**Electric rod cylinder, size 50, 100 mm stroke, supplied without motor**

**Who and why**
- Machine builders who replace size 50 air cylinders and need controlled position, speed and force.

**Performance**
- 3,300 N push and pull; 320 mm/s.
- Side load at the rod's tip, toward or away from the servo: 250 N up to half stroke, 135 N at full stroke. Square to that, half as much.
- Lost motion at the rod: 0.03 mm at most.
- 0 to 60 °C; IP54 with the servo fitted.

**Must fit**
- Both end faces to ISO 15552, size 50: four M8 threads, 16 mm deep, on a 46.5 mm square; 40 mm pilot.
- Rod thread M16 x 1.5, 32 mm long; its shoulder 37 mm ahead of the front face when retracted.
- Side mounting, away from the servo: two rows of two M8 threads, 24 mm apart, rows 228.4 mm apart.
- Customer's servo: 92 mm square, up to 200 mm long, 80 mm pilot, four M6 on a 100 mm circle, keyed shaft 14 x 30 mm, 3.7 N m at 3,840 rpm.
- Customer's magnetic switches, set from outside to mark both ends of the stroke.

**Size and mass**
- Retracted, with servo and rod thread: 420 mm long, 180 mm wide, no taller than the servo.
- 2.9 kg without servo.

**Service**
- The customer fits the servo with hand tools.
- Regreasing without dismantling.

**Business**
- 400 a year; factory cost €650 at most.
- Maker: a machining shop that buys in its extrusions. Tooling budget €15,000; one fitter assembles by hand.

## Design

**What 3.7 N m and 3,840 rpm allow**

320 mm/s at 3,840 rpm (64 turns a second) asks for 5 mm of travel per motor turn. At 3,300 N and 90% efficiency, that takes 3,300 × 0.005 / (2π × 0.9) = 2.9 N m. I allow 0.4 N m for idle drag, so the screw needs 3.3 N m and 0.4 N m is left for the transmission. A trapezoidal screw at about 40% efficiency would need 6.6 N m, so it must be a ball screw. A 10 mm lead would need nearly 6 N m before drag. The choice is 16 x 5 at a 1:1 ratio.

The cost aim picks a rolled C7 screw, not a ground one. Its nut is lightly preloaded by oversize balls, since ordinary axial play would use up the 0.03 mm of lost motion.

**Where the servo goes**

From the rear cap to the tip of the retracted rod is 329 mm. A 200 mm servo in line makes 529 mm, well over 420. So the servo lies beside the body, facing the rear, with a transmission behind the rear cap.

The servo is 46 mm from centre to side and the cap 31.75 mm, so the shafts must be more than 77.75 mm apart. Two equal gears would each be at least that large and stand at least 7 mm outside the 63.5 mm end face. A toothed belt fits. With 20-tooth pulleys of 5 mm pitch, a 265 mm belt gives (265 − 100) / 2 = 82.5 mm. That leaves 4.75 mm beside the servo, or 1.75 mm with the flange slid fully in. A 260 mm belt would let the servo hit the cap when slid in.

**A belt between two screws**

The rear M8 positions stand on both sides of the belt. With 20 teeth the belt's back runs 16.85 mm from the centre line, and the 10 mm screw sleeves begin at 18.25 mm: 1.4 mm of clearance. Twenty-two teeth would rub.

The servo's 3.7 N m pulls 232 N at the 15.9 mm pitch radius. Each strand therefore needs more than 116 N of setting tension; I set 147 N. Power is 3.7 × 402 rad/s = 1.5 kW. A 15 mm belt of the high-power grade should carry about 2 kW, to be confirmed by its maker.

The motor flange slides 3 mm each way on the housing. Only the motor pulley has flanges, so the slack belt can be pushed onto the screw pulley.

**One screw for cap and customer**

The standard wants M8 threads exactly where screws must hold the cap to the body. So each 42CrMo4 mounting screw has a female M8 in its head. At the rear, four tie screws hold the cap to the profile, and the mounting screws thread into them through lid and housing. The belt can then be changed without disturbing the bearings.

**Thrust ends in one shoulder**

Two 7201 B angular contact bearings sit back to back on either side of a 10 mm shoulder in the rear cap. Push and pull both end there: 3,300 N / 232 mm² = 14 MPa on the aluminium. A ground spacer between the inner rings sets the preload, so the locknut tightens on a solid stack. The acetal nose bearing carries the screw's free tip inside the rod.

**A rod that swallows the screw**

The rod is a 304 stainless tube, 25 mm outside and 20 mm inside, so that it slides over the 16 mm screw. Its smallest section is the root of the M24 x 1 thread: 3,300 / 93 mm² = 35 MPa. At the bush, thrust gives 19 MPa and the side load adds 250 N × 113 mm / 897 mm³ = 31 MPa.

**Holding the rod straight and stopping its twist**

A sliding key would stop the rotation, but it rubs under load on every stroke. I use three nylon wheels on 625 bearings, running between track flanks in the body. Two of them share side loads toward the servo; the third alone takes loads square to that.

At full stroke the wheels are 63 mm behind the middle of the bush's bearing length and the tip 174 mm ahead of it. So 135 N puts 135 × 174 / 63.4 = 370 N on two wheels and 506 N on the bush. The nut's 2.9 N m is held by the same two, 49 mm apart, and adds 59 N to one of them, which makes 244 N on the worst one.

The acetal bush bears on about 18 x 25 mm, or 1.2 MPa at worst, with 523 N at half stroke. At 0.32 m/s that is demanding for acetal, even greased. Its rear 18 mm is tapered, so the rod leans on the wheels before it cocks in the bush.

**What is worth a tool at 400 a year**

The profile is extruded in 6063-T6: one die gives the screw lobes, switch grooves and rough tracks along the full length. The tracks are then broached, because extrusion cannot hold 0.08 mm of wheel play. The polyurethane bumpers get a small mould.

A die-cast belt housing would break the tooling budget, so housing, caps, lid and motor flange are milled from 6061-T6. This asks for pockets open to one side and corner radii that suit a cutter. Pulleys are turned from toothed bar, and the closing lid is laser cut.

**Switches, grease and air**

A magnet in the carriage faces two undercut grooves. A grease plug halfway along interrupts them for 21 mm, which leaves both stroke ends free. The carriage's grease hole lines up with it at 38 mm of stroke.

With its first filling alone, the rod bush would run dry in time, so the front cap has a grease hole of its own, closed by an M4 set screw. Under it, a 6 mm hole in the bush reaches 1 mm into each of the two grease grooves, which are 4 mm apart. Both holes are on top, where the side load is only half as much, and the bush is pressed in with them in line.

The rod displaces 489 mm² × 320 mm/s = 157 cm³/s of air, so the front cap has a breather with a sintered filter. A wiper seal closes the nose. The cylinder has no cables; servo and switches bring their own.

**Assembly and fitting the servo**

Bearings and screw go into the rear cap first, with the screw bare so that it can be held while the locknut is tightened. Carriage, nose bearing and rod follow, then profile, front cap, screw pulley, housing, flange, motor pulley, belt and lids.

From the housing, the customer removes only the closing lid with its gasket and a plug in the end face. A 2 mm key through that hole places the motor pulley along the shaft and tightens its set screw. The flange is then pulled out to tension the belt, and clamped from behind.

**Check against the brief**

- Thrust: the made pieces are lightly stressed; ratings and life of ball screw and bearings are to be confirmed.
- Speed: the ratio gives 320 mm/s; belt and ball nut at 3,840 rpm are to be tested. The nut's 16.5 mm × 3,840 rpm = 63,000 exceeds the 50,000 usual for rolled screws; its maker must allow it.
- Torque: 3.3 N m at the screw, against 3.7 at the servo; drag to be tested.
- Side load: to be tested. The preloaded nut sits rigidly in the carriage and takes part of it, which costs nut life; bush wear is the other doubt, at 1.16 MPa × 0.32 m/s = 0.37 MPa·m/s. Before release, the nut's share and life must be worked out, and the bush checked against its material's limit.
- Lost motion: estimated at 0.017 mm, mostly in the belt; to be tested.
- 0 to 60 °C and IP54: to be tested. Only the closing lid has a gasket; the other housing seams are metal to metal and need sealant or gaskets first.
- End faces, rod thread, side holes and servo face: met in place and diameter (46.5 mm square, 40 mm pilots; shoulder at 37 mm; rows 24 and 228.4 mm; 80 mm pilot, 100 mm circle). The M8 threads in the end faces begin behind a 4 mm key socket, and the rod's thread ahead of a 3 mm relief, which leaves 12 and 29 mm of thread. A plate on the side holes must leave the grooves and grease plug open; I ask the buyer whether his can, and whether these threads will do. A standard front flange covers the breather, which must move to a side of the cap.
- Servo fitting: not shown for the belt, which pulls 2 × 147 = 294 N on the flange; a tensioning screw must be added. Switches: the grooves reach both ends of the stroke; whether the magnet trips them through 4.7 mm of wall is to be tested. Regreasing: met, through the plug in the profile for the screw and through the one on top of the front cap for the rod bush.
- Size: met, at 372.5 mm long (limit 420), 163.3 mm wide with the flange fully out (limit 180), and 92 mm tall, like the servo.
- Mass: missed, at about 3.3 kg. The solid milled housing parts and twelve steel sleeve screws are the price of low tooling and standard end faces. I see no cheap way to take out 0.4 kg, so I ask the buyer: may it weigh 3.3 kg, or should we work out an aluminium rod and lighter milled parts at a higher cost?
- Cost and tooling: not costed. Rolled screw, milled housing and toothed bar serve them, but parts and the fitter's hours must be added up against €650, and die, broach and mould against €15,000.
- Stroke: not assured, at 100 mm from bumper to bumper, with nothing in reserve at either end. General tolerances on profile and carriage can take 0.8 mm, so the carriage must be shortened. The 4 mm bumpers are for creeping into a stop; the servo drive must brake before them.

**Still open**

- Mass: the model below is still the 3.3 kg one; its release waits for the buyer's answers and the checks and changes named above.

design.py (build123d, millimetres) builds the pieces and their assembly, and ends with product, the parts list, where each made piece names the folder of its shop programs. Its other words: bodies: what moves as one, the first standing still; joins: how the copies of a body hold; joints: a tree, each at 0 in the pose drawn; holds_by: the pair that keeps a setting, or hand, or load; stops: copies that meet at the end of a range; couples: gears, screws, belts and cables; order: each copy with the way it comes from, and how far; show: about six seconds of the product at work; stands: false if it is held, hung or bolted down; mounted: what a wall, door or bench holds; part_of: the larger machine; in_place: wound, tied or threaded where it sits; yearly: how many are made in a year; spec: the ratings, loads, sizes and flows of such a product; tools: tool points with their payload; unit: two parts of one bought reducer or screw; tolerances: datums, sizes and fits that matter, by piece. Part 1 of 2:

FILE: design.py
"""Electric rod cylinder, size 50: 100 mm stroke, 16 x 5 ball screw, 1:1 parallel belt stage, prepared for a 92 mm servo.

Each piece is built with the cylinder's axis along its own z (toward the rod end) and the motor side toward its own +x.
"""
import math

from build123d import *


# ---- Frame: end faces to ISO 15552, size 50
SIDE, CORNER_R, CAP_L = 63.5, 3, 32
STROKE, LEAD = 100, 5
EXTENDED = 5  # how far the rod stands out
PROFILE_L = 96.4 + STROKE
BOLT_SQUARE, BOLT_D, BOLT_PITCH, BOLT_CORE, BOLT_DEPTH = 46.5, 8, 1.25, 6.8, 16
PILOT_D, NOSE_L = 40, 16
REAR_PILOT_L = 4
NOTCH_DEPTH, NOTCH_FROM = 8, 13.5
SIDE_HOLE_GAP = 24
SIDE_HOLE_DEPTH, SIDE_HOLE_DRILLED = 12.7, 15.5
EDGE = 0.5  # edge break and lead-in
SMALL_EDGE, THREAD_EDGE = 0.3, 0.6  # the same on small pieces, and at the start of a fine thread
FIT = 0.04  # play of a spigot or journal
REGISTER_D, SPIGOT_L, REGISTER_DEPTH = 48, 4, 4.5
BUMPER_D, BUMPER_BORE, BUMPER_T, BUMPER_SUNK, BUMPER_SQUEEZE, BUMPER_DRAFT = 39, 26.5, 4, 2, 0.3, 1
FOOT_D, FOOT_T, FOOT_GROOVE_D, FOOT_GROOVE_W = 40, 0.8, 40.4, 1  # the bumper's foot and the undercut that keeps it

# ---- ISO metric threads: size, (pitch, tap drill)
M3, M4, M6 = 3, 4, 6
COARSE = {M3: (0.5, 2.5), M4: (0.7, 3.3), M6: (1, 5), BOLT_D: (BOLT_PITCH, BOLT_CORE)}

# ---- Profile
PROFILE_W, PAD_W, PAD_R, VALLEY_AT, VALLEY_R = 62, 26, 1.5, 24.5, 1
SENSOR_AT, SENSOR_MOUTH, SENSOR_R = 5, 5.4, 0.5
SENSOR_W, SENSOR_LIP, SENSOR_DEPTH = 7, 1.6, 5  # the undercut that holds a switch
BORE_D, TRACK_W, TRACK_FLOOR, TRACK_R = 47, 21, 29, 0.8  # the tracks are sized by a broach, and the registers are bored true to them
BORE_FLAT = 21.3  # thickens the grooved wall for the grease plug's thread
RELIEF_TO, RELIEF_W, RELIEF_R = 26.5, 10, 2  # channels that keep the wall even
PORT_TAPPED = 24
GREASE_SEAT_D, GREASE_SEAT_AT, PLUG_D, PLUG_T, PLUG_SLOT, PLUG_TURN = 21, 26, 20, 4.5, 1.8, 20
GREASE_D, GREASE_PITCH, PLUG_L = 16, 1.5, 4.5

# ---- Front cap
BUSH_D, BUSH_L, BUSH_GRIP, BUSH_BORE = 29, 40, 0.1, 25.15  # the bore closes by the grip
BUSH_TAPER_D, BUSH_TAPER_L = 25.55, 18  # it opens toward the rear, so that the rod leans on the guide wheels before it can cock in the bush
BUSH_GROOVES, BUSH_GROOVE_D, BUSH_GROOVE_W = (22, 28), 26, 2  # packed with grease
BUSH_WAY_D, BUSH_WAY_Z = 6, (sum(BUSH_GROOVES) + BUSH_GROOVE_W) / 2  # a hole between the grooves that opens into both
BUSH_FEED_TAPPED, BUSH_FEED_DRILLED = 8, 18  # the cap's plugged grease hole above it
BARB_D, BARB_Z, BARB_LAND, BARB_RAMP = 29.6, 3, 0.5, 2  # keeps the bush when cold or creep has taken its grip
BARB_GROOVE_D, BARB_GROOVE_W, BARB_PLAY, THROAT_D = 30, 3, 0.2, 26
MOUTH_D, VENT_AT, FILTER_D = 29, 26.5, 5
SEAL_D, SEAL_T, SEAL_SQUEEZE, SEAL_GROOVE, MOUTH_L = 33, 6, 0.6, 6.5, 1.5
VENT_D, FILTER_T, FILTER_DEPTH, FILTER_GRIP = 3, 3, 6, 0.08  # the breather's passage

# ---- Rear cap and thrust bearings
THRUST_BORE, THRUST_D, THRUST_W = 12, 32, 10
JOURNAL_PLAY = 0.01  # g5: both bearings slide on by hand, and the locknut clamps collar, inner rings and spacer solid
REAR_BEARING_Z, SHOULDER_W, SHOULDER_D, SPACER_D = -1, 10, 27, 17
FRONT_BEARING_Z = REAR_BEARING_Z + THRUST_W + SHOULDER_W
RETAINER_Z = FRONT_BEARING_Z + THRUST_W
RETAINER_D, RETAINER_PITCH, RETAINER_BORE, RETAINER_NOSE_D, RETAINER_NOSE = 36, 1, 21, 31.6, 1
RETAINER_T = CAP_L + SPIGOT_L - BUMPER_SUNK - RETAINER_Z
PIN_HOLE_D, PIN_HOLE_CIRCLE, PIN_HOLE_DEPTH = 3, 28, 2.5
COLLAR_D, COLLAR_T = 18, 4
LOCKNUT_D, LOCKNUT_T, LOCKNUT_PITCH = 22, 8, 1  # tightened to 8 N m; its slots and locking screws stand clear of the cap
CAP_PILOT_L = 2.5

# ---- Sleeve screws
HEAD_D, HEAD_T = 16, 7.8
SLEEVE_D, SLEEVE_TO, MOUNT_L, SLEEVE_HOLE, SHANK_HOLE = 10, 24, 53, 10.5, 8.5  # the belt passes between two rear sleeves, 1.4 clear of each
SOCKET_AF, SOCKET_DEPTH, SOCKET_DRILLED = 8.1, 4, 19.5  # for an 8 mm key
SOCKET_PILOT = 8.3  # the broach cuts only the socket's corners
TIE_D, TIE_HEAD, TIE_L, TIE_SUNK, TIE_HOLE = 12, 23, 49, 0.5, 12.5
THREADED_L = 24

# ---- Ball screw 16 x 5
SCREW_D, SCREW_L, SCREW_END, BALL_D, BALL_CIRCLE = 16, 200.3 + STROKE, -34, 3.3, 16.5
DRIVE_D, DRIVE_SHOULDER = 10, REAR_BEARING_Z - LOCKNUT_T - 1
KEY_W, KEY_L, KEY_SUNK, KEY_Z = 3, 20, 1.8, -23  # DIN 6885
TIP_D, TIP_L, CLIP_GROOVE, CLIP_D, CLIP_T, CLIP_GROOVE_W = 10, 23.2, 8, 16, 1, 1.05  # clip to DIN 6799
NOSE_BEARING_BORE, NOSE_BEARING_D, NOSE_BEARING_L, END_PLAY, FLUTE_D, FLUTES = 10.1, 19.7, 20, 0.3, 3, 4
NUT_D, NUT_L, NUT_FLAT, NUT_THREAD, NUT_PITCH, NUT_NOSE = 34, 36, 14, 26, 1.5, 12
TUBE_D, TUBE_SPAN, TUBE_GAP, TUBE_SLANT = 4.4, 15, 15, 25

# ---- Carriage and guide wheels
CARRIAGE_D, CARRIAGE_FLAT, CARRIAGE_BORE = 45, 20.3, 18
CARRIAGE_L = PROFILE_L - 2 * (SPIGOT_L - BUMPER_SUNK + BUMPER_T) - STROKE - NUT_L
NUT_SOCKET, ROD_SOCKET, ROD_PILOT, RELIEF_L, UNDERCUT = 15, 20, 7.5, 3, 0.4
WHEEL_Z, WHEEL_ANGLES, BOSS_D, BOSS_TOP = 18, (90, 0, 270), 8, 22
WHEEL_PLAY, WHEEL_STRETCH = 0.08, 0.08  # a wheel rolls on one flank and just clears the other; pressed on its bearing, it grows by the stretch
WHEEL_D = TRACK_W - WHEEL_PLAY - WHEEL_STRETCH
WHEEL_LIP, WHEEL_LIP_BORE, WHEEL_BEAD_BORE, WHEEL_GRIP, WHEEL_EDGE = 1.2, 13.5, 15.4, 0.1, 0.2
ROLLER_BORE, ROLLER_D, ROLLER_W = 5, 16, 5
AXLE_HEAD_D, AXLE_HEAD_T, AXLE_SEAT, AXLE_RUN_OUT, AXLE_THREAD_L, AXLE_AF, AXLE_SOCKET = 8, 1.5, 3, 2, 8.5, 2.5, 2.5
MAGNET_D, MAGNET_T, MAGNET_POCKET_D, MAGNET_Z, GREASE_WAY_D, NUT_LOCK_Z = 10, 4, 10.1, 8, 3, 5

# ---- Rod and rod end: M16 x 1.5 to ISO 15552
ROD_D, ROD_OUT = 25, 37
ROD_BORE, ROD_THREAD, ROD_PITCH, ROD_THREAD_L = 20, 24, 1, 14
ROD_STEP = ROD_THREAD_L + ROD_PITCH
STUB_D, STUB_PITCH, STUB_L, STUB_SOCKET, STUB_HOLLOW_D, STUB_HOLLOW = 22, 1.5, 12, 14.5, 14, 10
END_COLLAR_D, END_COLLAR_L, NECK_D, NECK_L, FLATS_AF, FLATS_L, FLATS_TURN = 24.5, 5.5, 20, 7.5, 17, 6.5, -20
STUD_D, STUD_PITCH, STUD_L = 16, 1.5, 32
JAM_AF, JAM_T = 24, 8

# ---- Belt stage: HTD 5M
# The belt is of the high-power grade, good for about 2 kW on these pulleys at 3840 rpm; full thrust at that speed asks 1.5 kW.
BELT_PITCH, BELT_L, BELT_W, BELT_BACK, BELT_TOOTH, TEETH = 5, 265, 15, 1.5, 3, 20
CENTRES = (BELT_L - TEETH * BELT_PITCH) / 2
PULLEY_D = round(TEETH * BELT_PITCH / math.pi - 1.14, 2)
GROOVE_R, GROOVE_DEPTH, GROOVE_FLANK, TOOTH_R = 1.56, 2.16, 7, 0.48  # the HTD 5M groove: round bottom, flared flanks, round tips
TOOTHED_L = BELT_W + 2
TOOTHED_Z = DRIVE_SHOULDER - TOOTHED_L
RIM_D, RIM_T, RIM_SEAT, RIM_GRIP, RIM_FLARE = 34, 1.5, 25, 0.06, 0.5
HUB_D, MOTOR_HUB_Z, MOTOR_SET_Z, SCREW_SET_Z, SET_L = 24.5, 0, -5.5, -30.5, 5
MOTOR_SHAFT_D, MOTOR_KEY_W, MOTOR_KEYWAY_TO, SCREW_KEYWAY_TO = 14, 5, 9.3, 6.4  # keyways to DIN 6885
MOTOR_KEY_TURN, SCREW_KEY_TURN = 63, 90
MOTOR_SET_ANGLE, SCREW_SET_ANGLE = 180, 0  # from the keyway

# ---- Belt housing and lids
HOUSING_H, HOUSING_DEPTH, HOUSING_OVERALL, HOUSING_END_R = 139.4, 28.5, 39.1, 1.5
HOUSING_END = HOUSING_H - SIDE / 2
LID_T = HOUSING_OVERALL - HOUSING_DEPTH
TOWER_DEPTH, STEP_AT, FLANGE_SEAT, CLOSING_T = HOUSING_OVERALL - NOTCH_DEPTH, 32, 2, 3
HOUSING_FLOOR, HOUSING_WALL, POCKET_R = 7, 3.5, 6
ARM_W, PULLEY_ROOM_D, CHANNEL_W, BAY_FROM, BAY_W, BAY_R = 29, 48, 39, 42, 52, 8
BOLT_GAP, LID_ROOM_D, LID_ROOM_DEPTH = 9, 38, 8
LID_FLANGE_T = LID_T - NOTCH_DEPTH
TONGUE_L, TONGUE_PLAY, TONGUE_R, TONGUE_TIP_R = 10, 0.2, 4.5, 2  # the housing lid's tongue bridges the belt's channel under the closing lid
GASKET_T, GASKET_SQUEEZE = 0.5, 0.1
CLOSING_Z = -TOWER_DEPTH - GASKET_T + GASKET_SQUEEZE
LID_SCREW_IN, LID_SCREW_L, LID_TAPPED, LID_DRILLED = 4.25, 10, 8, 10
LID_HOLE, LID_SINK, LID_HEAD_D = 3.4, 6.9, 6.72  # for M3 to ISO 10642
HOUSING_SCREWS = [(0, -24), (0, 24)]  # they hold housing and motor while the lid is off for a change of belt
HOUSING_SCREW_L, HOUSING_TAPPED, HOUSING_DRILLED, HOUSING_HOLE = 16, 11, 13, 4.5
TENSION, CLAMP_SLOT = 3, 4.5
PASS_W, PASS_X = RIM_D + 1, CENTRES - TENSION / 2  # a slot that lets the flanged pulley through, from the slack stop to the taut belt
KEY_HOLE_L = HOUSING_END - CENTRES - PASS_W / 2  # in line with the motor pulley's set screw: the key through it places the pulley and locks it
CLAMP_SLOT_L = 2 * TENSION + M4

# ---- Motor flange: 92 mm servo face, 80 mm pilot, M6 on PCD 100
FLANGE_W, FLANGE_T, FLANGE_R, FLANGE_FACE = 92, 11, 1.5, 8
MOTOR_PILOT_D, MOTOR_PILOT_DEPTH, MOTOR_PCD, PASS_D = 80, 3.5, 100, 36
GUIDE_W, GUIDE_DEPTH = SIDE + 0.3, FLANGE_T - FLANGE_FACE - FLANGE_SEAT
CLAMPS = [(x, y) for x in (-20, 9) for y in (-20, 20)]
MOTOR_SCREW_L, SPRING_WASHER_T, CLAMP_SCREW_L, WASHER_T = 20, 1.6, 12, 0.8

# ---- Places along the cylinder, from the rear face of the rear cap
AXIS_HEIGHT = FLANGE_W / 2
FRONT_CAP_X = CAP_L + PROFILE_L
FRONT_FACE_X = FRONT_CAP_X + CAP_L
NUT_X = CAP_L + SPIGOT_L - BUMPER_SUNK + BUMPER_T + EXTENDED
CARRIAGE_X = NUT_X + NUT_L
ROD_X = CARRIAGE_X + CARRIAGE_L - ROD_SOCKET
SHOULDER_X = FRONT_FACE_X + ROD_OUT + EXTENDED
ROD_END_X = SHOULDER_X - NECK_L - END_COLLAR_L
ROD_L = ROD_END_X - ROD_X
TIP_X = SCREW_END + SCREW_L - TIP_L
CLIP_X = TIP_X + NOSE_BEARING_L + END_PLAY
BOLTS = [(i * BOLT_SQUARE / 2, j * BOLT_SQUARE / 2) for i, j in ((1, 1), (-1, 1), (-1, -1), (1, -1))]
MOTOR_BOLTS = [(MOTOR_PCD / 2 * math.cos(math.radians(a)), MOTOR_PCD / 2 * math.sin(math.radians(a))) for a in range(45, 360, 90)]
LID_SCREWS = [(x, j * (SIDE / 2 - LID_SCREW_IN)) for x in (STEP_AT + LID_SCREW_IN, HOUSING_END - LID_SCREW_IN) for j in (-1, 1)]
UP = (Align.CENTER, Align.CENTER, Align.MIN)
DOWN = (Align.CENTER, Align.CENTER, Align.MAX)


# ---------------------------------------------------------------- sketches and features that pieces share

def section(points):
    """A half section from (diameter, z) corners, to be revolved about z."""
    with BuildSketch(Plane.XZ) as sketch:
        with BuildLine():
            Polyline(*[(d / 2, z) for d, z in points], close=True)
        make_face()
    return sketch.sketch


def ring(bore, outside, z0, z1, edge):
    """The half section of a ring with its four edges broken."""
    return section([(bore + 2 * edge, z0), (outside - 2 * edge, z0), (outside, z0 + edge), (outside, z1 - edge),
                    (outside - 2 * edge, z1), (bore + 2 * edge, z1), (bore, z1 - edge), (bore, z0 + edge)])


def hexagon(across_flats, plane):
    with BuildSketch(plane) as sketch:
        RegularPolygon(across_flats / 2, 6, major_radius=False)
    return sketch.sketch


def cone_of(drill):
    """Height of a 118 degree drill point."""
    return drill / 2 / math.tan(math.radians(59))


def tapped_hole(size, tapped, drilled):
    """A blind tapped hole, from z = 0 downward."""
    core = COARSE[size][1]
    with BuildPart(mode=Mode.PRIVATE) as hole:
        revolve(section([(0, 0), (size, 0), (size, -tapped), (core, -tapped), (core, -drilled), (0, -drilled - cone_of(core))]), Axis.Z)
    return hole.part


def radial(angle, radius, z):
    """A plane that faces outward at that angle about the axis; its x runs along the axis."""
    way = Vector(math.cos(math.radians(angle)), math.sin(math.radians(angle)))
    return Plane(way * radius + Vector(0, 0, z), x_dir=(0, 0, 1), z_dir=way)


def wheel_seat(angle, radius=BOSS_TOP):
    """On a guide wheel's axle, in the carriage's frame."""
    return radial(angle, radius, WHEEL_Z).location


def cap_outline():
    with BuildSketch() as sketch:
        RectangleRounded(SIDE, SIDE, CORNER_R)
    return sketch.sketch


def notch_outline():
    """The four corner notches that take the heads of the mounting screws."""
    with BuildSketch() as sketch:
        with PolarLocations(0, 4):
            with Locations((NOTCH_FROM + SIDE / 4, NOTCH_FROM + SIDE / 4)):
                RectangleRounded(SIDE / 2, SIDE / 2, BOLT_SQUARE / 2 - NOTCH_FROM)
    return sketch.sketch


def side_holes():
    return [radial(180, SIDE / 2, CAP_L / 2).location * Pos(0, j * SIDE_HOLE_GAP / 2) for j in (-1, 1)]


# ---------------------------------------------------------------- body

def tracks(stock=0):
    """The three wheel tracks, with that much left on flanks and floors."""
    with BuildSketch() as sketch:
        for angle in WHEEL_ANGLES:
            with PolarLocations((TRACK_FLOOR - stock - TRACK_W / 2) / 2, 1, angle):
                RectangleRounded(TRACK_FLOOR - stock + TRACK_W / 2, TRACK_W - 2 * stock, TRACK_R)
    return sketch.sketch


def profile_section(stock=0):
    """Four screw lobes and four pads; three pads cover the wheel tracks, the fourth has the two sensor grooves."""
    half = PROFILE_W / 2
    with BuildSketch() as sketch:
        Rectangle(2 * VALLEY_AT, 2 * VALLEY_AT)
        RectangleRounded(PROFILE_W, PAD_W, PAD_R)
        RectangleRounded(PAD_W, PROFILE_W, PAD_R)
        with Locations(*BOLTS):
            Circle(half - BOLT_SQUARE / 2)
        fillet([v for v in sketch.vertices() if abs(max(abs(v.X), abs(v.Y)) - VALLEY_AT) < 0.01], VALLEY_R)
        for y in (-SENSOR_AT, SENSOR_AT):
            with Locations((-half, y)):
                Rectangle(2 * SENSOR_DEPTH - 2, SENSOR_MOUTH, mode=Mode.SUBTRACT)
            with Locations((-half + (SENSOR_LIP + SENSOR_DEPTH) / 2, y)):
                RectangleRounded(SENSOR_DEPTH - SENSOR_LIP, SENSOR_W, SENSOR_R, mode=Mode.SUBTRACT)
        fillet([v for v in sketch.vertices() if abs(v.X + half) < 0.01 and abs(v.Y) < SENSOR_AT + SENSOR_W / 2], SENSOR_R)
        Circle(BORE_D / 2, mode=Mode.SUBTRACT)
        with Locations((-(BORE_FLAT + VALLEY_AT) / 2, 0)):
            Rectangle(VALLEY_AT - BORE_FLAT, PAD_W)
        add(tracks(stock), mode=Mode.SUBTRACT)
        with PolarLocations(RELIEF_TO / 2, 4, 45):
            RectangleRounded(RELIEF_TO, RELIEF_W, RELIEF_R, mode=Mode.SUBTRACT)
        with Locations(*BOLTS):
            Circle(BOLT_CORE / 2, mode=Mode.SUBTRACT)
    return sketch.sketch


def make_profile():
    with BuildPart() as part:
        extrude(profile_section(), PROFILE_L)
        for end in (Plane.XY.offset(PROFILE_L), Plane((0, 0, 0), z_dir=(0, 0, -1))):
            with Locations(end):
                Cylinder(REGISTER_D / 2, REGISTER_DEPTH, align=DOWN, mode=Mode.SUBTRACT)
                Cone(REGISTER_D / 2, REGISTER_D / 2 + SMALL_EDGE, SMALL_EDGE, align=DOWN, mode=Mode.SUBTRACT)
                with Locations(*BOLTS):
                    Cylinder(BOLT_D / 2, PORT_TAPPED, align=DOWN, mode=Mode.SUBTRACT)
        with Locations(radial(180, GREASE_SEAT_AT, PROFILE_L / 2)):
            Cylinder(GREASE_SEAT_D / 2, PROFILE_W / 2, align=UP, mode=Mode.SUBTRACT)
            Cylinder(GREASE_D / 2, GREASE_SEAT_AT / 2, align=DOWN, mode=Mode.SUBTRACT)
    return part.part


def spigot(z, way):
    """The half section of a cap's spigot, standing on z."""
    d = REGISTER_D - FIT
    return section([(0, z), (d, z), (d, z + way * (SPIGOT_L - EDGE)), (d - 2 * EDGE, z + way * SPIGOT_L), (0, z + way * SPIGOT_L)])


BUSH_Z = BUMPER_SUNK - SPIGOT_L
BARB_GROOVE_Z = BUSH_Z + BARB_Z - BARB_PLAY
SEAL_Z = CAP_L + NOSE_L - MOUTH_L - SEAL_GROOVE
FRONT_CAP_BORE = [(BUMPER_D + 2 * SMALL_EDGE, -SPIGOT_L), (BUMPER_D, SMALL_EDGE - SPIGOT_L), (BUMPER_D, BUSH_Z), (BUSH_D + 2 * EDGE, BUSH_Z), (BUSH_D, BUSH_Z + EDGE),
                  (BUSH_D, BUSH_Z + BUSH_L), (THROAT_D, BUSH_Z + BUSH_L), (THROAT_D, SEAL_Z)]


def bush_grease_hole():
    """On top of the front cap, where the side load on the bush is smaller."""
    return radial(90, SIDE / 2, BUSH_Z + BUSH_WAY_Z)


def make_front_cap():
    tip = CAP_L + NOSE_L
    with BuildPart() as part:
        extrude(cap_outline(), CAP_L)
        chamfer(part.edges().group_by(Axis.Z)[0] + part.edges().group_by(Axis.Z)[-1], EDGE)
        extrude(Plane.XY.offset(CAP_L) * notch_outline(), -NOTCH_DEPTH, mode=Mode.SUBTRACT)
        revolve(section([(0, CAP_L), (PILOT_D - FIT, CAP_L), (PILOT_D - FIT, tip - 1), (PILOT_D - FIT - 2, tip), (0, tip)]), Axis.Z)
        revolve(spigot(0, -1), Axis.Z)
        revolve(section([(0, -SPIGOT_L), *FRONT_CAP_BORE, (SEAL_D, SEAL_Z), (SEAL_D, tip - MOUTH_L), (MOUTH_D, tip - MOUTH_L),
                         (MOUTH_D, tip - EDGE), (MOUTH_D + 2 * EDGE, tip), (0, tip)]), Axis.Z, mode=Mode.SUBTRACT)
        with Locations((0, 0, BUSH_Z)):
            Cylinder(FOOT_GROOVE_D / 2, FOOT_GROOVE_W, align=DOWN, mode=Mode.SUBTRACT)
        with Locations((0, 0, BARB_GROOVE_Z)):
            Cylinder(BARB_GROOVE_D / 2, BARB_GROOVE_W, align=UP, mode=Mode.SUBTRACT)
        with Locations(Plane.XY.offset(CAP_L)):
            with Locations(*BOLTS):
                Hole(SLEEVE_HOLE / 2, CAP_L)
            with Locations((VENT_AT, 0)):
                CounterBoreHole(VENT_D / 2, FILTER_D / 2, FILTER_DEPTH, CAP_L)
        with Locations(bush_grease_hole()):
            add(tapped_hole(M4, BUSH_FEED_TAPPED, BUSH_FEED_DRILLED), mode=Mode.SUBTRACT)
        with Locations(*side_holes()):
            add(tapped_hole(BOLT_D, SIDE_HOLE_DEPTH, SIDE_HOLE_DRILLED), mode=Mode.SUBTRACT)
    return part.part


def make_rear_cap():
    top = CAP_L + SPIGOT_L
    floor = top - BUMPER_SUNK
    with BuildPart() as part:
        extrude(cap_outline(), CAP_L)
        chamfer(part.edges().group_by(Axis.Z)[0] + part.edges().group_by(Axis.Z)[-1], EDGE)
        revolve(spigot(CAP_L, 1), Axis.Z)
        revolve(section([(0, 0), (PILOT_D - FIT, 0), (PILOT_D - FIT, EDGE - CAP_PILOT_L), (PILOT_D - FIT - 2 * EDGE, -CAP_PILOT_L), (0, -CAP_PILOT_L)]), Axis.Z)
        revolve(section([(0, top), (BUMPER_D + 2 * SMALL_EDGE, top), (BUMPER_D, top - SMALL_EDGE), (BUMPER_D, floor), (RETAINER_D, floor), (RETAINER_D, RETAINER_Z - RETAINER_NOSE),
                         (THRUST_D + 2 * EDGE, RETAINER_Z - RETAINER_NOSE), (THRUST_D, RETAINER_Z - RETAINER_NOSE - EDGE), (THRUST_D, FRONT_BEARING_Z),
                         (SHOULDER_D, FRONT_BEARING_Z), (SHOULDER_D, FRONT_BEARING_Z - SHOULDER_W), (THRUST_D, FRONT_BEARING_Z - SHOULDER_W),
                         (THRUST_D, EDGE - CAP_PILOT_L), (THRUST_D + 2 * EDGE, -CAP_PILOT_L), (0, -CAP_PILOT_L)]), Axis.Z, mode=Mode.SUBTRACT)
        with Locations((0, 0, floor)):
            Cylinder(FOOT_GROOVE_D / 2, FOOT_GROOVE_W, align=UP, mode=Mode.SUBTRACT)
        with Locations(Plane((0, 0, 0), z_dir=(0, 0, -1))):
            with Locations(*BOLTS):
                CounterBoreHole(SHANK_HOLE / 2, TIE_HOLE / 2, TIE_SUNK + TIE_HEAD, CAP_L)
        with Locations(*[Plane((x, y, 0), z_dir=(0, 0, -1)) for x, y in HOUSING_SCREWS]):
            add(tapped_hole(M4, HOUSING_TAPPED, HOUSING_DRILLED), mode=Mode.SUBTRACT)
        with Locations(*side_holes()):
            add(tapped_hole(BOLT_D, SIDE_HOLE_DEPTH, SIDE_HOLE_DRILLED), mode=Mode.SUBTRACT)
    return part.part


MOUNT_OUTLINE = [(HEAD_D - 2 * EDGE, 0), (HEAD_D, -EDGE), (HEAD_D, -HEAD_T), (SLEEVE_D, -HEAD_T), (SLEEVE_D, 1.5 - SLEEVE_TO), (BOLT_D, -SLEEVE_TO),
                 (BOLT_D, 1 - MOUNT_L), (BOLT_D - 2, -MOUNT_L)]
TIE_OUTLINE = [(TIE_D - 2 * EDGE, 0), (TIE_D, -EDGE), (TIE_D, -TIE_HEAD), (BOLT_D, -TIE_HEAD), (BOLT_D, 1 - TIE_L), (BOLT_D - 2, -TIE_L)]


def sleeve_screw(outline):
    """An M8 screw with a hexagon socket and, under that, an M8 thread for the next piece."""
    with BuildPart() as part:
        revolve(section([(0, 0), *outline, (0, outline[-1][1])]), Axis.Z)
        add(tapped_hole(BOLT_D, BOLT_DEPTH, SOCKET_DRILLED), mode=Mode.SUBTRACT)
        Cylinder(SOCKET_PILOT / 2, SOCKET_DEPTH, align=DOWN, mode=Mode.SUBTRACT)
        extrude(hexagon(SOCKET_AF, Plane.XY), -SOCKET_DEPTH, mode=Mode.SUBTRACT)
    return part.part


def make_mounting_screw():
    return sleeve_screw(MOUNT_OUTLINE)


def make_tie_screw():
    return sleeve_screw(TIE_OUTLINE)


BARB = [(BUSH_D + BUSH_GRIP, BARB_Z + BARB_LAND + BARB_RAMP), (BARB_D, BARB_Z + BARB_LAND), (BARB_D, BARB_Z)]
BUSH_TAPER = [(BUSH_TAPER_D + 2 * EDGE, 0), (BUSH_TAPER_D, EDGE), (BUSH_BORE, BUSH_TAPER_L)]


def make_rod_bush():
    with BuildPart() as part:
        revolve(ring(BUSH_BORE, BUSH_D + BUSH_GRIP, 0, BUSH_L, EDGE), Axis.Z)
        revolve(section([*BARB, (BUSH_D + BUSH_GRIP, BARB_Z)]), Axis.Z)
        revolve(section([(0, 0), *BUSH_TAPER, (0, BUSH_TAPER_L)]), Axis.Z, mode=Mode.SUBTRACT)
        with Locations(*[(0, 0, z) for z in BUSH_GROOVES]):
            Cylinder(BUSH_GROOVE_D / 2, BUSH_GROOVE_W, align=UP, mode=Mode.SUBTRACT)
        with Locations(radial(90, 0, BUSH_WAY_Z)):
            Cylinder(BUSH_WAY_D / 2, BUSH_D, align=UP, mode=Mode.SUBTRACT)
    return part.part


def make_bumper():
    lean = 2 * math.tan(math.radians(BUMPER_DRAFT))
    outside = BUMPER_D + BUMPER_SQUEEZE
    with BuildPart() as part:
        revolve(section([(BUMPER_BORE, 0), (FOOT_D, 0), (FOOT_D - lean * FOOT_T, FOOT_T), (outside, FOOT_T), (outside - lean * (BUMPER_T - FOOT_T), BUMPER_T),
                         (BUMPER_BORE + lean * BUMPER_T, BUMPER_T)]), Axis.Z)
    return part.part


def make_bearing_retainer():
    """Its nose bears on the outer ring alone; two holes take a pin spanner."""
    with BuildPart() as part:
        revolve(section([(SHOULDER_D, 0), (RETAINER_NOSE_D, 0), (RETAINER_NOSE_D, RETAINER_NOSE), (RETAINER_D - 2 * THREAD_EDGE, RETAINER_NOSE), (RETAINER_D, RETAINER_NOSE + THREAD_EDGE),
                         (RETAINER_D, RETAINER_T - THREAD_EDGE), (RETAINER_D - 2 * THREAD_EDGE, RETAINER_T), (RETAINER_BORE, RETAINER_T), (RETAINER_BORE, RETAINER_NOSE),
                         (SHOULDER_D, RETAINER_NOSE)]), Axis.Z)
        with Locations(Plane.XY.offset(RETAINER_T)):
            with PolarLocations(PIN_HOLE_CIRCLE / 2, 2):
                Hole(PIN_HOLE_D / 2, PIN_HOLE_DEPTH)
    return part.part


# ---------------------------------------------------------------- screw, carriage and rod

def make_thrust_collar():
    with BuildPart() as part:
        revolve(ring(THRUST_BORE + FIT, COLLAR_D, 0, COLLAR_T, SMALL_EDGE), Axis.Z)
    return part.part


def make_bearing_spacer():
    """Between the inner rings. It is ground to suit the cap's shoulder and the two bearings, so that the clamped stack leaves 300 N of preload."""
    with BuildPart() as part:
        revolve(ring(THRUST_BORE + FIT, SPACER_D, 0, SHOULDER_W, SMALL_EDGE), Axis.Z)
    return part.part


def make_nose_bearing():
    """The flutes let air and grease pass it inside the rod."""
    with BuildPart() as part:
        revolve(ring(NOSE_BEARING_BORE, NOSE_BEARING_D, 0, NOSE_BEARING_L, EDGE), Axis.Z)
        with PolarLocations(NOSE_BEARING_D / 2, FLUTES):
            Cylinder(FLUTE_D / 2, NOSE_BEARING_L, align=UP, mode=Mode.SUBTRACT)
    return part.part


def make_carriage():
    floor = CARRIAGE_L - ROD_SOCKET
    pilot = CARRIAGE_L - ROD_PILOT
    with BuildPart() as part:
        revolve(section([(NUT_THREAD + 2 * EDGE, 0), (CARRIAGE_D - 2, 0), (CARRIAGE_D, 1), (CARRIAGE_D, CARRIAGE_L - 1), (CARRIAGE_D - 2, CARRIAGE_L),
                         (ROD_D + 2 * EDGE, CARRIAGE_L), (ROD_D, CARRIAGE_L - EDGE), (ROD_D, pilot), (ROD_THREAD, pilot), (ROD_THREAD, floor + RELIEF_L),
                         (ROD_THREAD + UNDERCUT, floor + RELIEF_L), (ROD_THREAD + UNDERCUT, floor), (CARRIAGE_BORE, floor), (CARRIAGE_BORE, NUT_SOCKET),
                         (NUT_THREAD + UNDERCUT, NUT_SOCKET), (NUT_THREAD + UNDERCUT, NUT_SOCKET - RELIEF_L), (NUT_THREAD, NUT_SOCKET - RELIEF_L), (NUT_THREAD, EDGE)]), Axis.Z)
        Box(2 * CARRIAGE_FLAT, 2 * CARRIAGE_FLAT, CARRIAGE_L, align=UP, mode=Mode.INTERSECT)
        with Locations(*[wheel_seat(angle) for angle in WHEEL_ANGLES]):
            Cylinder(BOSS_D / 2, BOSS_TOP - CARRIAGE_FLAT, align=DOWN)
            Cylinder(ROLLER_BORE / 2, AXLE_SEAT + AXLE_RUN_OUT, align=DOWN, mode=Mode.SUBTRACT)
            Cylinder(M4 / 2, BOSS_TOP, align=DOWN, mode=Mode.SUBTRACT)
        with Locations(radial(180, CARRIAGE_FLAT, MAGNET_Z)):
            Cylinder(MAGNET_POCKET_D / 2, MAGNET_T, align=DOWN, mode=Mode.SUBTRACT)
        with Locations(radial(180, CARRIAGE_FLAT, WHEEL_Z)):
            Cylinder(GREASE_WAY_D / 2, CARRIAGE_FLAT, align=DOWN, mode=Mode.SUBTRACT)
        with Locations(radial(0, CARRIAGE_FLAT, NUT_LOCK_Z)):
            Cylinder(M4 / 2, CARRIAGE_FLAT, align=DOWN, mode=Mode.SUBTRACT)
    return part.part


def make_guide_wheel():
    """A nylon tyre: the bearing's outer ring seats on its lip, and a bead snaps in behind the ring."""
    seat, top = ROLLER_D - WHEEL_GRIP, ROLLER_W + WHEEL_LIP
    with BuildPart() as part:
        revolve(section([(WHEEL_LIP_BORE, -WHEEL_LIP), (WHEEL_D - 2 * WHEEL_EDGE, -WHEEL_LIP), (WHEEL_D, WHEEL_EDGE - WHEEL_LIP), (WHEEL_D, top - WHEEL_EDGE),
                         (WHEEL_D - 2 * WHEEL_EDGE, top), (WHEEL_BEAD_BORE + 2 * EDGE, top), (WHEEL_BEAD_BORE, top - EDGE), (WHEEL_BEAD_BORE, ROLLER_W),
                         (seat, ROLLER_W), (seat, 0), (WHEEL_LIP_BORE, 0)]), Axis.Z)
    return part.part


AXLE_D, AXLE_JOURNAL = ROLLER_BORE - JOURNAL_PLAY, ROLLER_W + AXLE_SEAT
AXLE_L = AXLE_JOURNAL + AXLE_THREAD_L
AXLE_OUTLINE = [(AXLE_HEAD_D - 2 * SMALL_EDGE, AXLE_HEAD_T), (AXLE_HEAD_D, AXLE_HEAD_T - SMALL_EDGE), (AXLE_HEAD_D, 0), (AXLE_D, 0), (AXLE_D, SMALL_EDGE - AXLE_JOURNAL),
                (ROLLER_BORE - 2 * SMALL_EDGE, -AXLE_JOURNAL), (M4, -AXLE_JOURNAL), (M4, EDGE - AXLE_L), (M4 - 2 * EDGE, -AXLE_L)]


def make_wheel_axle():
    floor = AXLE_HEAD_T - AXLE_SOCKET
    with BuildPart() as part:
        revolve(section([(0, floor - cone_of(AXLE_AF)), (AXLE_AF, floor), (AXLE_AF, AXLE_HEAD_T), *AXLE_OUTLINE, (0, -AXLE_L)]), Axis.Z)
        extrude(hexagon(AXLE_AF + 0.05, Plane.XY.offset(AXLE_HEAD_T)), EDGE - AXLE_SOCKET, mode=Mode.SUBTRACT)
    return part.part


def make_rod():
    d = ROD_D - FIT
    with BuildPart() as part:
        revolve(section([(ROD_BORE + 2 * EDGE, 0), (ROD_THREAD - 2 * THREAD_EDGE, 0), (ROD_THREAD, THREAD_EDGE), (ROD_THREAD, ROD_STEP), (d, ROD_STEP + EDGE),
                         (d, ROD_L - SMALL_EDGE), (d - 2 * SMALL_EDGE, ROD_L), (STUB_D, ROD_L), (STUB_D, ROD_L - STUB_SOCKET), (ROD_BORE, ROD_L - STUB_SOCKET), (ROD_BORE, EDGE)]), Axis.Z)
    return part.part


END_SHOULDER = END_COLLAR_L + NECK_L
STUB_RELIEF_D, STUD_RELIEF_D = STUB_D - 2.4, STUD_D - 2.4


def make_rod_end():
    tip = END_SHOULDER + STUD_L
    hollow = STUB_HOLLOW - STUB_L
    with BuildPart() as part:
        revolve(section([(0, hollow + cone_of(STUB_HOLLOW_D)), (STUB_HOLLOW_D, hollow), (STUB_HOLLOW_D, -STUB_L), (STUB_D - 2, -STUB_L), (STUB_D, 1 - STUB_L), (STUB_D, -RELIEF_L),
                         (STUB_RELIEF_D, -RELIEF_L), (STUB_RELIEF_D, 0), (END_COLLAR_D - 2 * SMALL_EDGE, 0), (END_COLLAR_D, SMALL_EDGE), (END_COLLAR_D, END_COLLAR_L - EDGE),
                         (END_COLLAR_D - 2 * EDGE, END_COLLAR_L), (NECK_D, END_COLLAR_L), (NECK_D, END_SHOULDER), (STUD_RELIEF_D, END_SHOULDER),
                         (STUD_RELIEF_D, END_SHOULDER + RELIEF_L), (STUD_D, END_SHOULDER + RELIEF_L), (STUD_D, tip - 1), (STUD_D - 2, tip), (0, tip)]), Axis.Z)
        with Locations(*[radial(angle, FLATS_AF / 2, END_SHOULDER - FLATS_L / 2) for angle in (90, 270)]):
            Box(FLATS_L, NECK_D, NECK_D, align=UP, mode=Mode.SUBTRACT)
    return part.part


# ---------------------------------------------------------------- belt stage

GROOVE_AT = PULLEY_D / 2 - GROOVE_DEPTH + GROOVE_R
OVER_TEETH = PULLEY_D + 2 * EDGE

# A pulley's turned corners from its rear face to its teeth, and on from there to its front face; z = 0 is the rear face of the rear cap
SCREW_PULLEY = ([(HUB_D - 2 * SMALL_EDGE, SCREW_END), (HUB_D, SCREW_END + SMALL_EDGE), (HUB_D, TOOTHED_Z), (PULLEY_D - 2 * EDGE, TOOTHED_Z), (OVER_TEETH, TOOTHED_Z + 2 * EDGE)],
                [(OVER_TEETH, DRIVE_SHOULDER - 2 * EDGE), (PULLEY_D - 2 * EDGE, DRIVE_SHOULDER)])
RIM_SHAFT, TOOTHED_TO = RIM_SEAT + RIM_GRIP, TOOTHED_Z + TOOTHED_L
MOTOR_PULLEY = ([(RIM_SHAFT - 2 * SMALL_EDGE, TOOTHED_Z - RIM_T), (RIM_SHAFT, TOOTHED_Z - RIM_T + SMALL_EDGE), (RIM_SHAFT, TOOTHED_Z), (OVER_TEETH, TOOTHED_Z)],
                [(OVER_TEETH, TOOTHED_TO), (RIM_SHAFT, TOOTHED_TO), (RIM_SHAFT, TOOTHED_TO + RIM_T), (HUB_D, TOOTHED_TO + RIM_T + EDGE),
                 (HUB_D, MOTOR_HUB_Z - SMALL_EDGE), (HUB_D - 2 * SMALL_EDGE, MOTOR_HUB_Z)])


def pulley_bar():
    """The section of 20-5M pulley bar."""
    with BuildSketch() as groove:
        with BuildLine():
            bottom = CenterArc((GROOVE_AT, 0), GROOVE_R, 90 + GROOVE_FLANK, 180 - 2 * GROOVE_FLANK)
            flanks = [PolarLine(bottom @ end, GROOVE_DEPTH, way * GROOVE_FLANK) for end, way in ((0, 1), (1, -1))]
            Line(flanks[0] @ 1, flanks[1] @ 1)
        make_face()
    with BuildSketch() as sketch:
        Circle(PULLEY_D / 2)
        with PolarLocations(0, TEETH):
            add(groove.sketch, mode=Mode.SUBTRACT)
        fillet([v for v in sketch.vertices() if abs(math.hypot(v.X, v.Y) - PULLEY_D / 2) < 0.01], TOOTH_R)
    return sketch.sketch


def pulley(outline, bore, key_w, keyway_to, set_angle, set_z):
    behind, ahead = outline
    rear, front = behind[0][1], ahead[-1][1]
    with BuildPart() as part:
        extrude(Plane.XY.offset(rear) * pulley_bar(), front - rear)
        revolve(section([(bore, rear + SMALL_EDGE), (bore + 2 * SMALL_EDGE, rear), *behind, *ahead, (bore + 2 * SMALL_EDGE, front), (bore, front - SMALL_EDGE)]),
                Axis.Z, mode=Mode.INTERSECT)
        with Locations((keyway_to / 2, 0, rear)):
            Box(keyway_to, key_w, front - rear, align=UP, mode=Mode.SUBTRACT)
        with Locations(radial(set_angle, 0, set_z)):
            Cylinder(M4 / 2, HUB_D, align=UP, mode=Mode.SUBTRACT)
    return part.part


def make_screw_pulley():
    """Without flanges, so that the slack belt slides on from behind; the motor pulley guides it. Its hub stands into the housing lid."""
    return pulley(SCREW_PULLEY, DRIVE_D, KEY_W, SCREW_KEYWAY_TO, SCREW_SET_ANGLE, SCREW_SET_Z)


def make_motor_pulley():
    return pulley(MOTOR_PULLEY, MOTOR_SHAFT_D, MOTOR_KEY_W, MOTOR_KEYWAY_TO, MOTOR_SET_ANGLE, MOTOR_SET_Z)


def make_pulley_flange():
    """z = 0 lies against the teeth; the rim flares away from the belt."""
    with BuildPart() as part:
        revolve(section([(RIM_SEAT + 2 * SMALL_EDGE, 0), (PULLEY_D, 0), (RIM_D, RIM_FLARE), (RIM_D, RIM_T), (RIM_SEAT, RIM_T), (RIM_SEAT, SMALL_EDGE)]), Axis.Z)
    return part.part


def housing_outline():
    with BuildSketch() as sketch:
        with Locations((HOUSING_END - HOUSING_H / 2, 0)):
            Rectangle(HOUSING_H, SIDE)
        fillet(sketch.vertices().group_by(Axis.X)[0], CORNER_R)
        fillet(sketch.vertices().group_by(Axis.X)[-1], HOUSING_END_R)
    return sketch.sketch


def motor_bay():
    bay_to = HOUSING_END - HOUSING_WALL
    with BuildSketch() as sketch:
        with Locations(((BAY_FROM + bay_to) / 2, 0)):
            RectangleRounded(bay_to - BAY_FROM, BAY_W, BAY_R)
    return sketch.sketch


def pulley_passage():
    with BuildSketch() as sketch:
        with Locations((PASS_X, 0)):
            SlotCenterToCenter(TENSION, PASS_W)
    return sketch.sketch


def lid_outline(tongue_w=CHANNEL_W - TONGUE_PLAY):
    """The housing lid's square and its tongue."""
    with BuildSketch() as sketch:
        add(cap_outline())
        with Locations((SIDE / 2, 0)):
            RectangleRounded(2 * TONGUE_L, tongue_w, TONGUE_TIP_R)
        fillet([v for v in sketch.vertices() if abs(v.X - SIDE / 2) < 0.01 and abs(abs(v.Y) - tongue_w / 2) < 0.01], TONGUE_R)
    return sketch.sketch


def key_hole():
    """On the housing's end face."""
    return radial(0, HOUSING_END, MOTOR_SET_Z)


def housing_pocket():
    """Room for the screw pulley, the belt's channel between the rear screws, and the bay of the motor pulley."""
    inside = SIDE - 2 * HOUSING_WALL
    with BuildSketch() as sketch:
        RectangleRounded(inside, ARM_W, POCKET_R)
        RectangleRounded(ARM_W, inside, POCKET_R)
        Circle(PULLEY_ROOM_D / 2)
        with Locations((CENTRES / 2, 0)):
            Rectangle(CENTRES, CHANNEL_W)
        with Locations((BOLT_SQUARE / 2, 0)):
            SlotCenterToCenter(BOLT_SQUARE, BOLT_GAP, rotation=90)
        add(motor_bay())
    return sketch.sketch


def make_belt_housing():
    with BuildPart() as part:
        extrude(housing_outline(), -TOWER_DEPTH)
        with Locations((STEP_AT, 0, -FLANGE_SEAT)):
            Box(HOUSING_H, SIDE, FLANGE_SEAT, align=(Align.MIN, Align.CENTER, Align.MIN), mode=Mode.SUBTRACT)
        with Locations((0, 0, -HOUSING_DEPTH)):
            Box(SIDE, SIDE, LID_T, align=DOWN, mode=Mode.SUBTRACT)
        extrude(Plane.XY.offset(-HOUSING_DEPTH) * lid_outline(CHANNEL_W), -LID_T, mode=Mode.SUBTRACT)
        extrude(Plane.XY.offset(-HOUSING_FLOOR) * housing_pocket(), -TOWER_DEPTH, mode=Mode.SUBTRACT)
        with BuildSketch():
            Circle(PILOT_D / 2)
            with Locations(*BOLTS):
                Circle(SLEEVE_HOLE / 2)
            with Locations(*HOUSING_SCREWS):
                Circle(HOUSING_HOLE / 2)
            add(pulley_passage())
            with Locations(*[(CENTRES + x, y) for x, y in CLAMPS]):
                SlotOverall(CLAMP_SLOT_L, CLAMP_SLOT)
        extrude(amount=-TOWER_DEPTH, mode=Mode.SUBTRACT)
        Cone(PILOT_D / 2, PILOT_D / 2 + EDGE, EDGE, align=DOWN, mode=Mode.SUBTRACT)
        with Locations(*[Plane((x, y, -TOWER_DEPTH), z_dir=(0, 0, -1)) for x, y in LID_SCREWS]):
            add(tapped_hole(M3, LID_TAPPED, LID_DRILLED), mode=Mode.SUBTRACT)
        with Locations(key_hole()):
            Cylinder(M4 / 2, KEY_HOLE_L + 1, align=DOWN, mode=Mode.SUBTRACT)
    return part.part


def lid_seam(inset=0):
    """The housing lid's seam is chamfered on its three free sides, and runs out at the fourth."""
    with BuildSketch() as sketch:
        with Locations((TONGUE_L, 0)):
            RectangleRounded(SIDE + 2 * TONGUE_L - 2 * inset, SIDE - 2 * inset, CORNER_R - inset)
    return sketch.sketch


def make_housing_lid():
    """The cylinder's rear end face: z = 0 lies on the housing, and the pilot points to +z. It butts against the housing's step, and its tongue centres it."""
    top = LID_T + REAR_PILOT_L
    with BuildPart() as part:
        extrude(lid_seam(), LID_FLANGE_T)
        chamfer(part.edges().group_by(Axis.Z)[0], EDGE)
        extrude(lid_outline(), LID_FLANGE_T, mode=Mode.INTERSECT)
        extrude(Plane.XY.offset(LID_FLANGE_T) * cap_outline(), NOTCH_DEPTH)
        chamfer(part.edges().group_by(Axis.Z)[-1], EDGE)
        extrude(Plane.XY.offset(LID_T) * notch_outline(), -NOTCH_DEPTH, mode=Mode.SUBTRACT)
        revolve(section([(0, LID_T), (PILOT_D - FIT, LID_T), (PILOT_D - FIT, top - EDGE), (PILOT_D - FIT - 2 * EDGE, top), (0, top)]), Axis.Z)
        Cylinder(LID_ROOM_D / 2, LID_ROOM_DEPTH, align=UP, mode=Mode.SUBTRACT)
        with Locations(*BOLTS):
            Cylinder(SLEEVE_HOLE / 2, LID_T, align=UP, mode=Mode.SUBTRACT)
    return part.part


def closing_outline():
    with BuildSketch() as sketch:
        with Locations(((STEP_AT + HOUSING_END) / 2, 0)):
            RectangleRounded(HOUSING_END - STEP_AT, SIDE, HOUSING_END_R)
    return sketch.sketch


def make_closing_lid():
    with BuildPart() as part:
        extrude(closing_outline(), CLOSING_T)
        with Locations(*[(x, y, CLOSING_T) for x, y in LID_SCREWS]):
            CounterSinkHole(LID_HOLE / 2, LID_SINK / 2, counter_sink_angle=90)
    return part.part


def make_lid_gasket():
    """Under the closing lid, on the housing's rim and across the housing lid's tongue."""
    with BuildPart() as part:
        with BuildSketch():
            add(closing_outline())
            add(motor_bay(), mode=Mode.SUBTRACT)
            with Locations(*LID_SCREWS):
                Circle(LID_HOLE / 2, mode=Mode.SUBTRACT)
        extrude(amount=GASKET_T)
    return part.part


def flange_outline():
    with BuildSketch() as sketch:
        RectangleRounded(FLANGE_W, FLANGE_W, FLANGE_R)
    return sketch.sketch


def make_motor_flange():
    """z = 0 is the motor's face. The channel in its back straddles the housing and guides it while the belt is tensioned."""
    with BuildPart() as part:
        extrude(flange_outline(), -FLANGE_T)
        chamfer(part.edges().group_by(Axis.Z)[-1], EDGE)
        with Locations((0, 0, -FLANGE_T)):
            Box(FLANGE_W, GUIDE_W, GUIDE_DEPTH, align=UP, mode=Mode.SUBTRACT)
        CounterBoreHole(PASS_D / 2, MOTOR_PILOT_D / 2, MOTOR_PILOT_DEPTH)
        Cone(MOTOR_PILOT_D / 2, MOTOR_PILOT_D / 2 + EDGE, EDGE, align=DOWN, mode=Mode.SUBTRACT)
        with Locations(*MOTOR_BOLTS):
            Hole(M6 / 2)
        with Locations(*CLAMPS):
            Hole(M4 / 2)
    return part.part


# ---------------------------------------------------------------- bought parts

def ball_track():
    """One right-hand turn of the groove that the balls run in."""
    with BuildPart(mode=Mode.PRIVATE) as turn:
        with BuildLine() as way:
            Helix(LEAD, LEAD, BALL_CIRCLE / 2)
        with BuildSketch(Plane.XZ):
            with Locations((BALL_CIRCLE / 2, 0)):
                Circle(BALL_D / 2)
        sweep(path=way.wire(), is_frenet=True)
    return turn.part


def make_ball_screw():
    """Rolled 16 x 5, class C7, with its ends finished: keyed pulley seat, locknut thread, bearing journal and tip journal."""
    start, past_clip, end = RETAINER_Z + COLLAR_T, CLIP_X + CLIP_GROOVE_W, SCREW_END + SCREW_L
    seat, journal = DRIVE_D - JOURNAL_PLAY, THRUST_BORE - JOURNAL_PLAY
    with BuildPart() as part:
        revolve(section([(0, SCREW_END), (DRIVE_D - 1, SCREW_END), (seat, SCREW_END + EDGE), (seat, DRIVE_SHOULDER), (THRUST_BORE - 0.6, DRIVE_SHOULDER),
                         (THRUST_BORE, DRIVE_SHOULDER + 0.3), (THRUST_BORE, REAR_BEARING_Z + 1), (journal, REAR_BEARING_Z + 1.5),
                         (journal, start), (SCREW_D, start), (SCREW_D, TIP_X), (TIP_D, TIP_X), (TIP_D, CLIP_X), (CLIP_GROOVE, CLIP_X),
                         (CLIP_GROOVE, past_clip), (TIP_D, past_clip), (TIP_D, end - EDGE), (TIP_D - 2 * EDGE, end), (0, end)]), Axis.Z)
        with BuildSketch(radial(0, DRIVE_D / 2 - KEY_SUNK, KEY_Z)):
            SlotOverall(KEY_L, KEY_W)
        extrude(amount=KEY_W, mode=Mode.SUBTRACT)
        with Locations(*[Pos(0, 0, start + k * LEAD) * Rot(0, 0, 45) for k in range(-1, math.ceil((TIP_X - start) / LEAD) + 1)]):
            add(ball_track(), mode=Mode.SUBTRACT)
    return part.part


def make_ball_nut():
    """Threaded nose, and two return tubes under a clamp on its flat."""
    with BuildPart() as part:
        revolve(section([(SCREW_D + 0.4, 0), (NUT_D - 2 * EDGE, 0), (NUT_D, EDGE), (NUT_D, NUT_L), (NUT_THREAD, NUT_L), (NUT_THREAD, NUT_L + NUT_NOSE - 1),
                         (NUT_THREAD - 2, NUT_L + NUT_NOSE), (SCREW_D + 0.4, NUT_L + NUT_NOSE)]), Axis.Z)
        flat = radial(180, NUT_FLAT, NUT_L / 2)
        with Locations(flat):
            Box(NUT_L, NUT_D, NUT_D, align=UP, mode=Mode.SUBTRACT)
        for along in (-TUBE_GAP / 2, TUBE_GAP / 2):
            across = Plane(flat.location * Pos(along, 0) * Rot(0, 0, 90 - TUBE_SLANT) * Rot(90, 0, 0))
            with BuildLine(across) as way:
                FilletPolyline((-TUBE_SPAN / 2, -2), (-TUBE_SPAN / 2, 3), (TUBE_SPAN / 2, 3), (TUBE_SPAN / 2, -2), radius=3)
            with BuildSketch(Plane(way.wire() @ 0, z_dir=way.wire() % 0)):
                Circle(TUBE_D / 2)
            sweep(path=way.wire())
        with Locations(flat):
            Box(TUBE_GAP + 2 * TUBE_D, 5, 5.8, align=UP)
    return part.part


def plain_ring(bore, outside, width, edge=0.3):
    with BuildPart() as part:
        revolve(ring(bore, outside, 0, width, edge), Axis.Z)
    return part.part


def make_thrust_inner_ring():
    return plain_ring(THRUST_BORE, 20, THRUST_W)


def make_thrust_outer_ring():
    return plain_ring(21, THRUST_D, THRUST_W)


def make_wheel_inner_ring():
    return plain_ring(ROLLER_BORE, 8.5, ROLLER_W, 0.1)

def make_wheel_outer_ring():
    return plain_ring(9.1, ROLLER_D, ROLLER_W)


def make_locknut():
    """Four slots for a hook spanner, and the sockets of two radial screws that press toothed pins into the shaft's thread."""
    with BuildPart() as part:
        revolve(section([(THRUST_BORE, 0), (LOCKNUT_D, 0), (LOCKNUT_D, LOCKNUT_T - 1), (18, LOCKNUT_T), (THRUST_BORE, LOCKNUT_T)]), Axis.Z)
        with PolarLocations(LOCKNUT_D / 2, 4):
            Box(4, 3, LOCKNUT_T, align=UP, mode=Mode.SUBTRACT)
        for angle in (45, 225):
            extrude(hexagon(2, radial(angle, LOCKNUT_D / 2, LOCKNUT_T / 2)), -2, mode=Mode.SUBTRACT)
    return part.part


def make_key():
    with BuildPart() as part:
        with BuildSketch():
            SlotOverall(KEY_L, KEY_W)
        extrude(amount=KEY_W)
    return part.part


def make_clip():
    with BuildPart() as part:
        with BuildSketch():
            Circle(CLIP_D / 2)
            Circle(CLIP_GROOVE / 2, mode=Mode.SUBTRACT)
            Polygon((0, -3.3), (CLIP_D / 2, -3.6), (CLIP_D / 2, 3.6), (0, 3.3), align=None, mode=Mode.SUBTRACT)
        extrude(amount=CLIP_T)
    return part.part


def make_rod_seal():
    """A U-cup toward the inside and a wiper lip toward the outside; both lips press on the rod, the outer lip on the groove."""
    grip = ROD_D - SEAL_SQUEEZE
    with BuildPart() as part:
        revolve(section([(grip, 0.5), (ROD_D + 1.6, 0), (ROD_D + 3, 2.8), (SEAL_D - 3, 2.8), (SEAL_D - 1.6, 0), (SEAL_D + SEAL_SQUEEZE, 0.5), (SEAL_D, 3.5), (SEAL_D, SEAL_T),
                         (MOUTH_D - 0.4, SEAL_T), (ROD_D + 1.4, SEAL_T + 2), (grip, SEAL_T + 2), (ROD_D + 0.6, SEAL_T - 0.5), (ROD_D + 0.6, 3)]), Axis.Z)
    return part.part


def disc(d, t):
    with BuildPart() as part:
        Cylinder(d / 2, t, align=UP)
        chamfer(part.edges().filter_by(GeomType.CIRCLE), 0.2)
    return part.part


def make_magnet():
    return disc(MAGNET_D, MAGNET_T)


def make_breather_filter():
    return disc(FILTER_D + FILTER_GRIP, FILTER_T)


def make_grease_plug():
    with BuildPart() as part:
        revolve(section([(0, -PLUG_L), (GREASE_D - 1.5, -PLUG_L), (GREASE_D, 0.75 - PLUG_L), (GREASE_D, 0), (PLUG_D, 0), (PLUG_D, PLUG_T - EDGE),
                         (PLUG_D - 2 * EDGE, PLUG_T), (0, PLUG_T)]), Axis.Z)
        with Locations((0, 0, PLUG_T)):
            Box(PLUG_D, PLUG_SLOT, 2, align=DOWN, mode=Mode.SUBTRACT)
    return part.part


def make_jam_nut():
    corners = JAM_AF / math.cos(math.radians(30))
    with BuildPart() as part:
        extrude(hexagon(JAM_AF, Plane.XY), JAM_T)
        revolve(section([(STUD_D, 0), (JAM_AF - 1, 0), (corners + 0.2, 1.5), (corners + 0.2, JAM_T - 1.5), (JAM_AF - 1, JAM_T), (STUD_D, JAM_T)]), Axis.Z, mode=Mode.INTERSECT)
    return part.part


def socket_screw(size, length, head, across_flats, socket):
    """head: its (diameter, z) corners from the shank to the top."""
    top = head[-1][1]
    with BuildPart() as part:
        revolve(section([(0, -length), (0.8 * size, -length), (size, 0.1 * size - length), *head, (0, top)]), Axis.Z)
        extrude(hexagon(across_flats, Plane.XY.offset(top)), -socket, mode=Mode.SUBTRACT)
    return part.part


def make_motor_screw():
    return socket_screw(M6, MOTOR_SCREW_L, [(M6, 0), (10, 0), (10, 5.4), (9, 6)], 5, 3.3)


def make_housing_screw():
    return socket_screw(M4, HOUSING_SCREW_L, [(M4, 0), (7, 0), (7, 3.6), (6.3, 4)], 3, 2.2)


def make_clamp_screw():
    return socket_screw(M4, CLAMP_SCREW_L, [(M4, 0), (7.6, 0), (7.6, 0.3), (6.9, 0.9), (5.4, 1.7), (3.1, 2.2)], 2.5, 1.3)


def make_lid_screw():
    return socket_screw(M3, LID_SCREW_L, [(M3, (M3 - LID_HEAD_D) / 2), (LID_HEAD_D, 0)], 2, 1.1)


def make_set_screw():
    return socket_screw(M4, SET_L, [(M4, 0)], 2, 2)


def make_spring_washer():
    with BuildPart() as part:
        revolve(ring(6.1, 9.9, 0, SPRING_WASHER_T, 0.2), Axis.Z)
        Box(5, 0.5, SPRING_WASHER_T, align=(Align.MIN, Align.CENTER, Align.MIN), mode=Mode.SUBTRACT)
    return part.part


def make_washer():
    return plain_ring(4.3, 9, WASHER_T, 0.05)


def make_belt():
    with BuildSketch() as sketch:
        with Locations((CENTRES / 2, 0)):
            SlotCenterToCenter(CENTRES, PULLEY_D + 2 * BELT_BACK)
            SlotCenterToCenter(CENTRES, PULLEY_D, mode=Mode.SUBTRACT)
        wrap, teeth = TEETH * BELT_PITCH / 2, []
        for k in range(BELT_L // BELT_PITCH):
            side, run = divmod(k * BELT_PITCH, BELT_L / 2)
            angle = 90 + 180 * side + 180 * min(run, wrap) / wrap
            straight = max(run - wrap, 0)
            teeth.append(Pos(CENTRES - straight if side else straight, 0) * Rot(0, 0, angle) * Pos(GROOVE_AT + 0.3, 0))
        with Locations(*teeth):
            SlotCenterToCenter(0.4, BELT_TOOTH)
    with BuildPart() as part:
        extrude(sketch.sketch, BELT_W)
    return part.part


# ---------------------------------------------------------------- assembly

def at(x, y=0, z=0, turn=0):
    """On the cylinder's axis, or beside it, with the piece's z toward the rod end."""
    return Location((x, y, AXIS_HEIGHT + z)) * Plane.YZ.location * Rot(0, 0, turn)


def back(x, y=0, z=0):
    """The same, with the piece's z toward the rear."""
    return at(x, y, z) * Rot(180, 0, 0)


def on_carriage(angle, radius, z):
    return at(CARRIAGE_X) * radial(angle, radius, z).location


def point(x, y=0, z=0):
    return [x, y, AXIS_HEIGHT + z]


if __name__ == "__main__":
    mounting_screw, tie_screw, bumper, pulley_flange, set_screw = make_mounting_screw(), make_tie_screw(), make_bumper(), make_pulley_flange(), make_set_screw()
    thrust_inner, thrust_outer, wheel_inner, wheel_outer = make_thrust_inner_ring(), make_thrust_outer_ring(), make_wheel_inner_ring(), make_wheel_outer_ring()
    guide_wheel, wheel_axle, washer, spring_washer = make_guide_wheel(), make_wheel_axle(), make_washer(), make_spring_washer()
    motor_screw, housing_screw, clamp_screw, lid_screw = make_motor_screw(), make_housing_screw(), make_clamp_screw(), make_lid_screw()
    screw_place, motor_place = at(0, turn=SCREW_KEY_TURN), at(0, CENTRES, turn=MOTOR_KEY_TURN)
    assembly = Compound(children=[
        at(CAP_L) * make_profile(),  # Profile-1
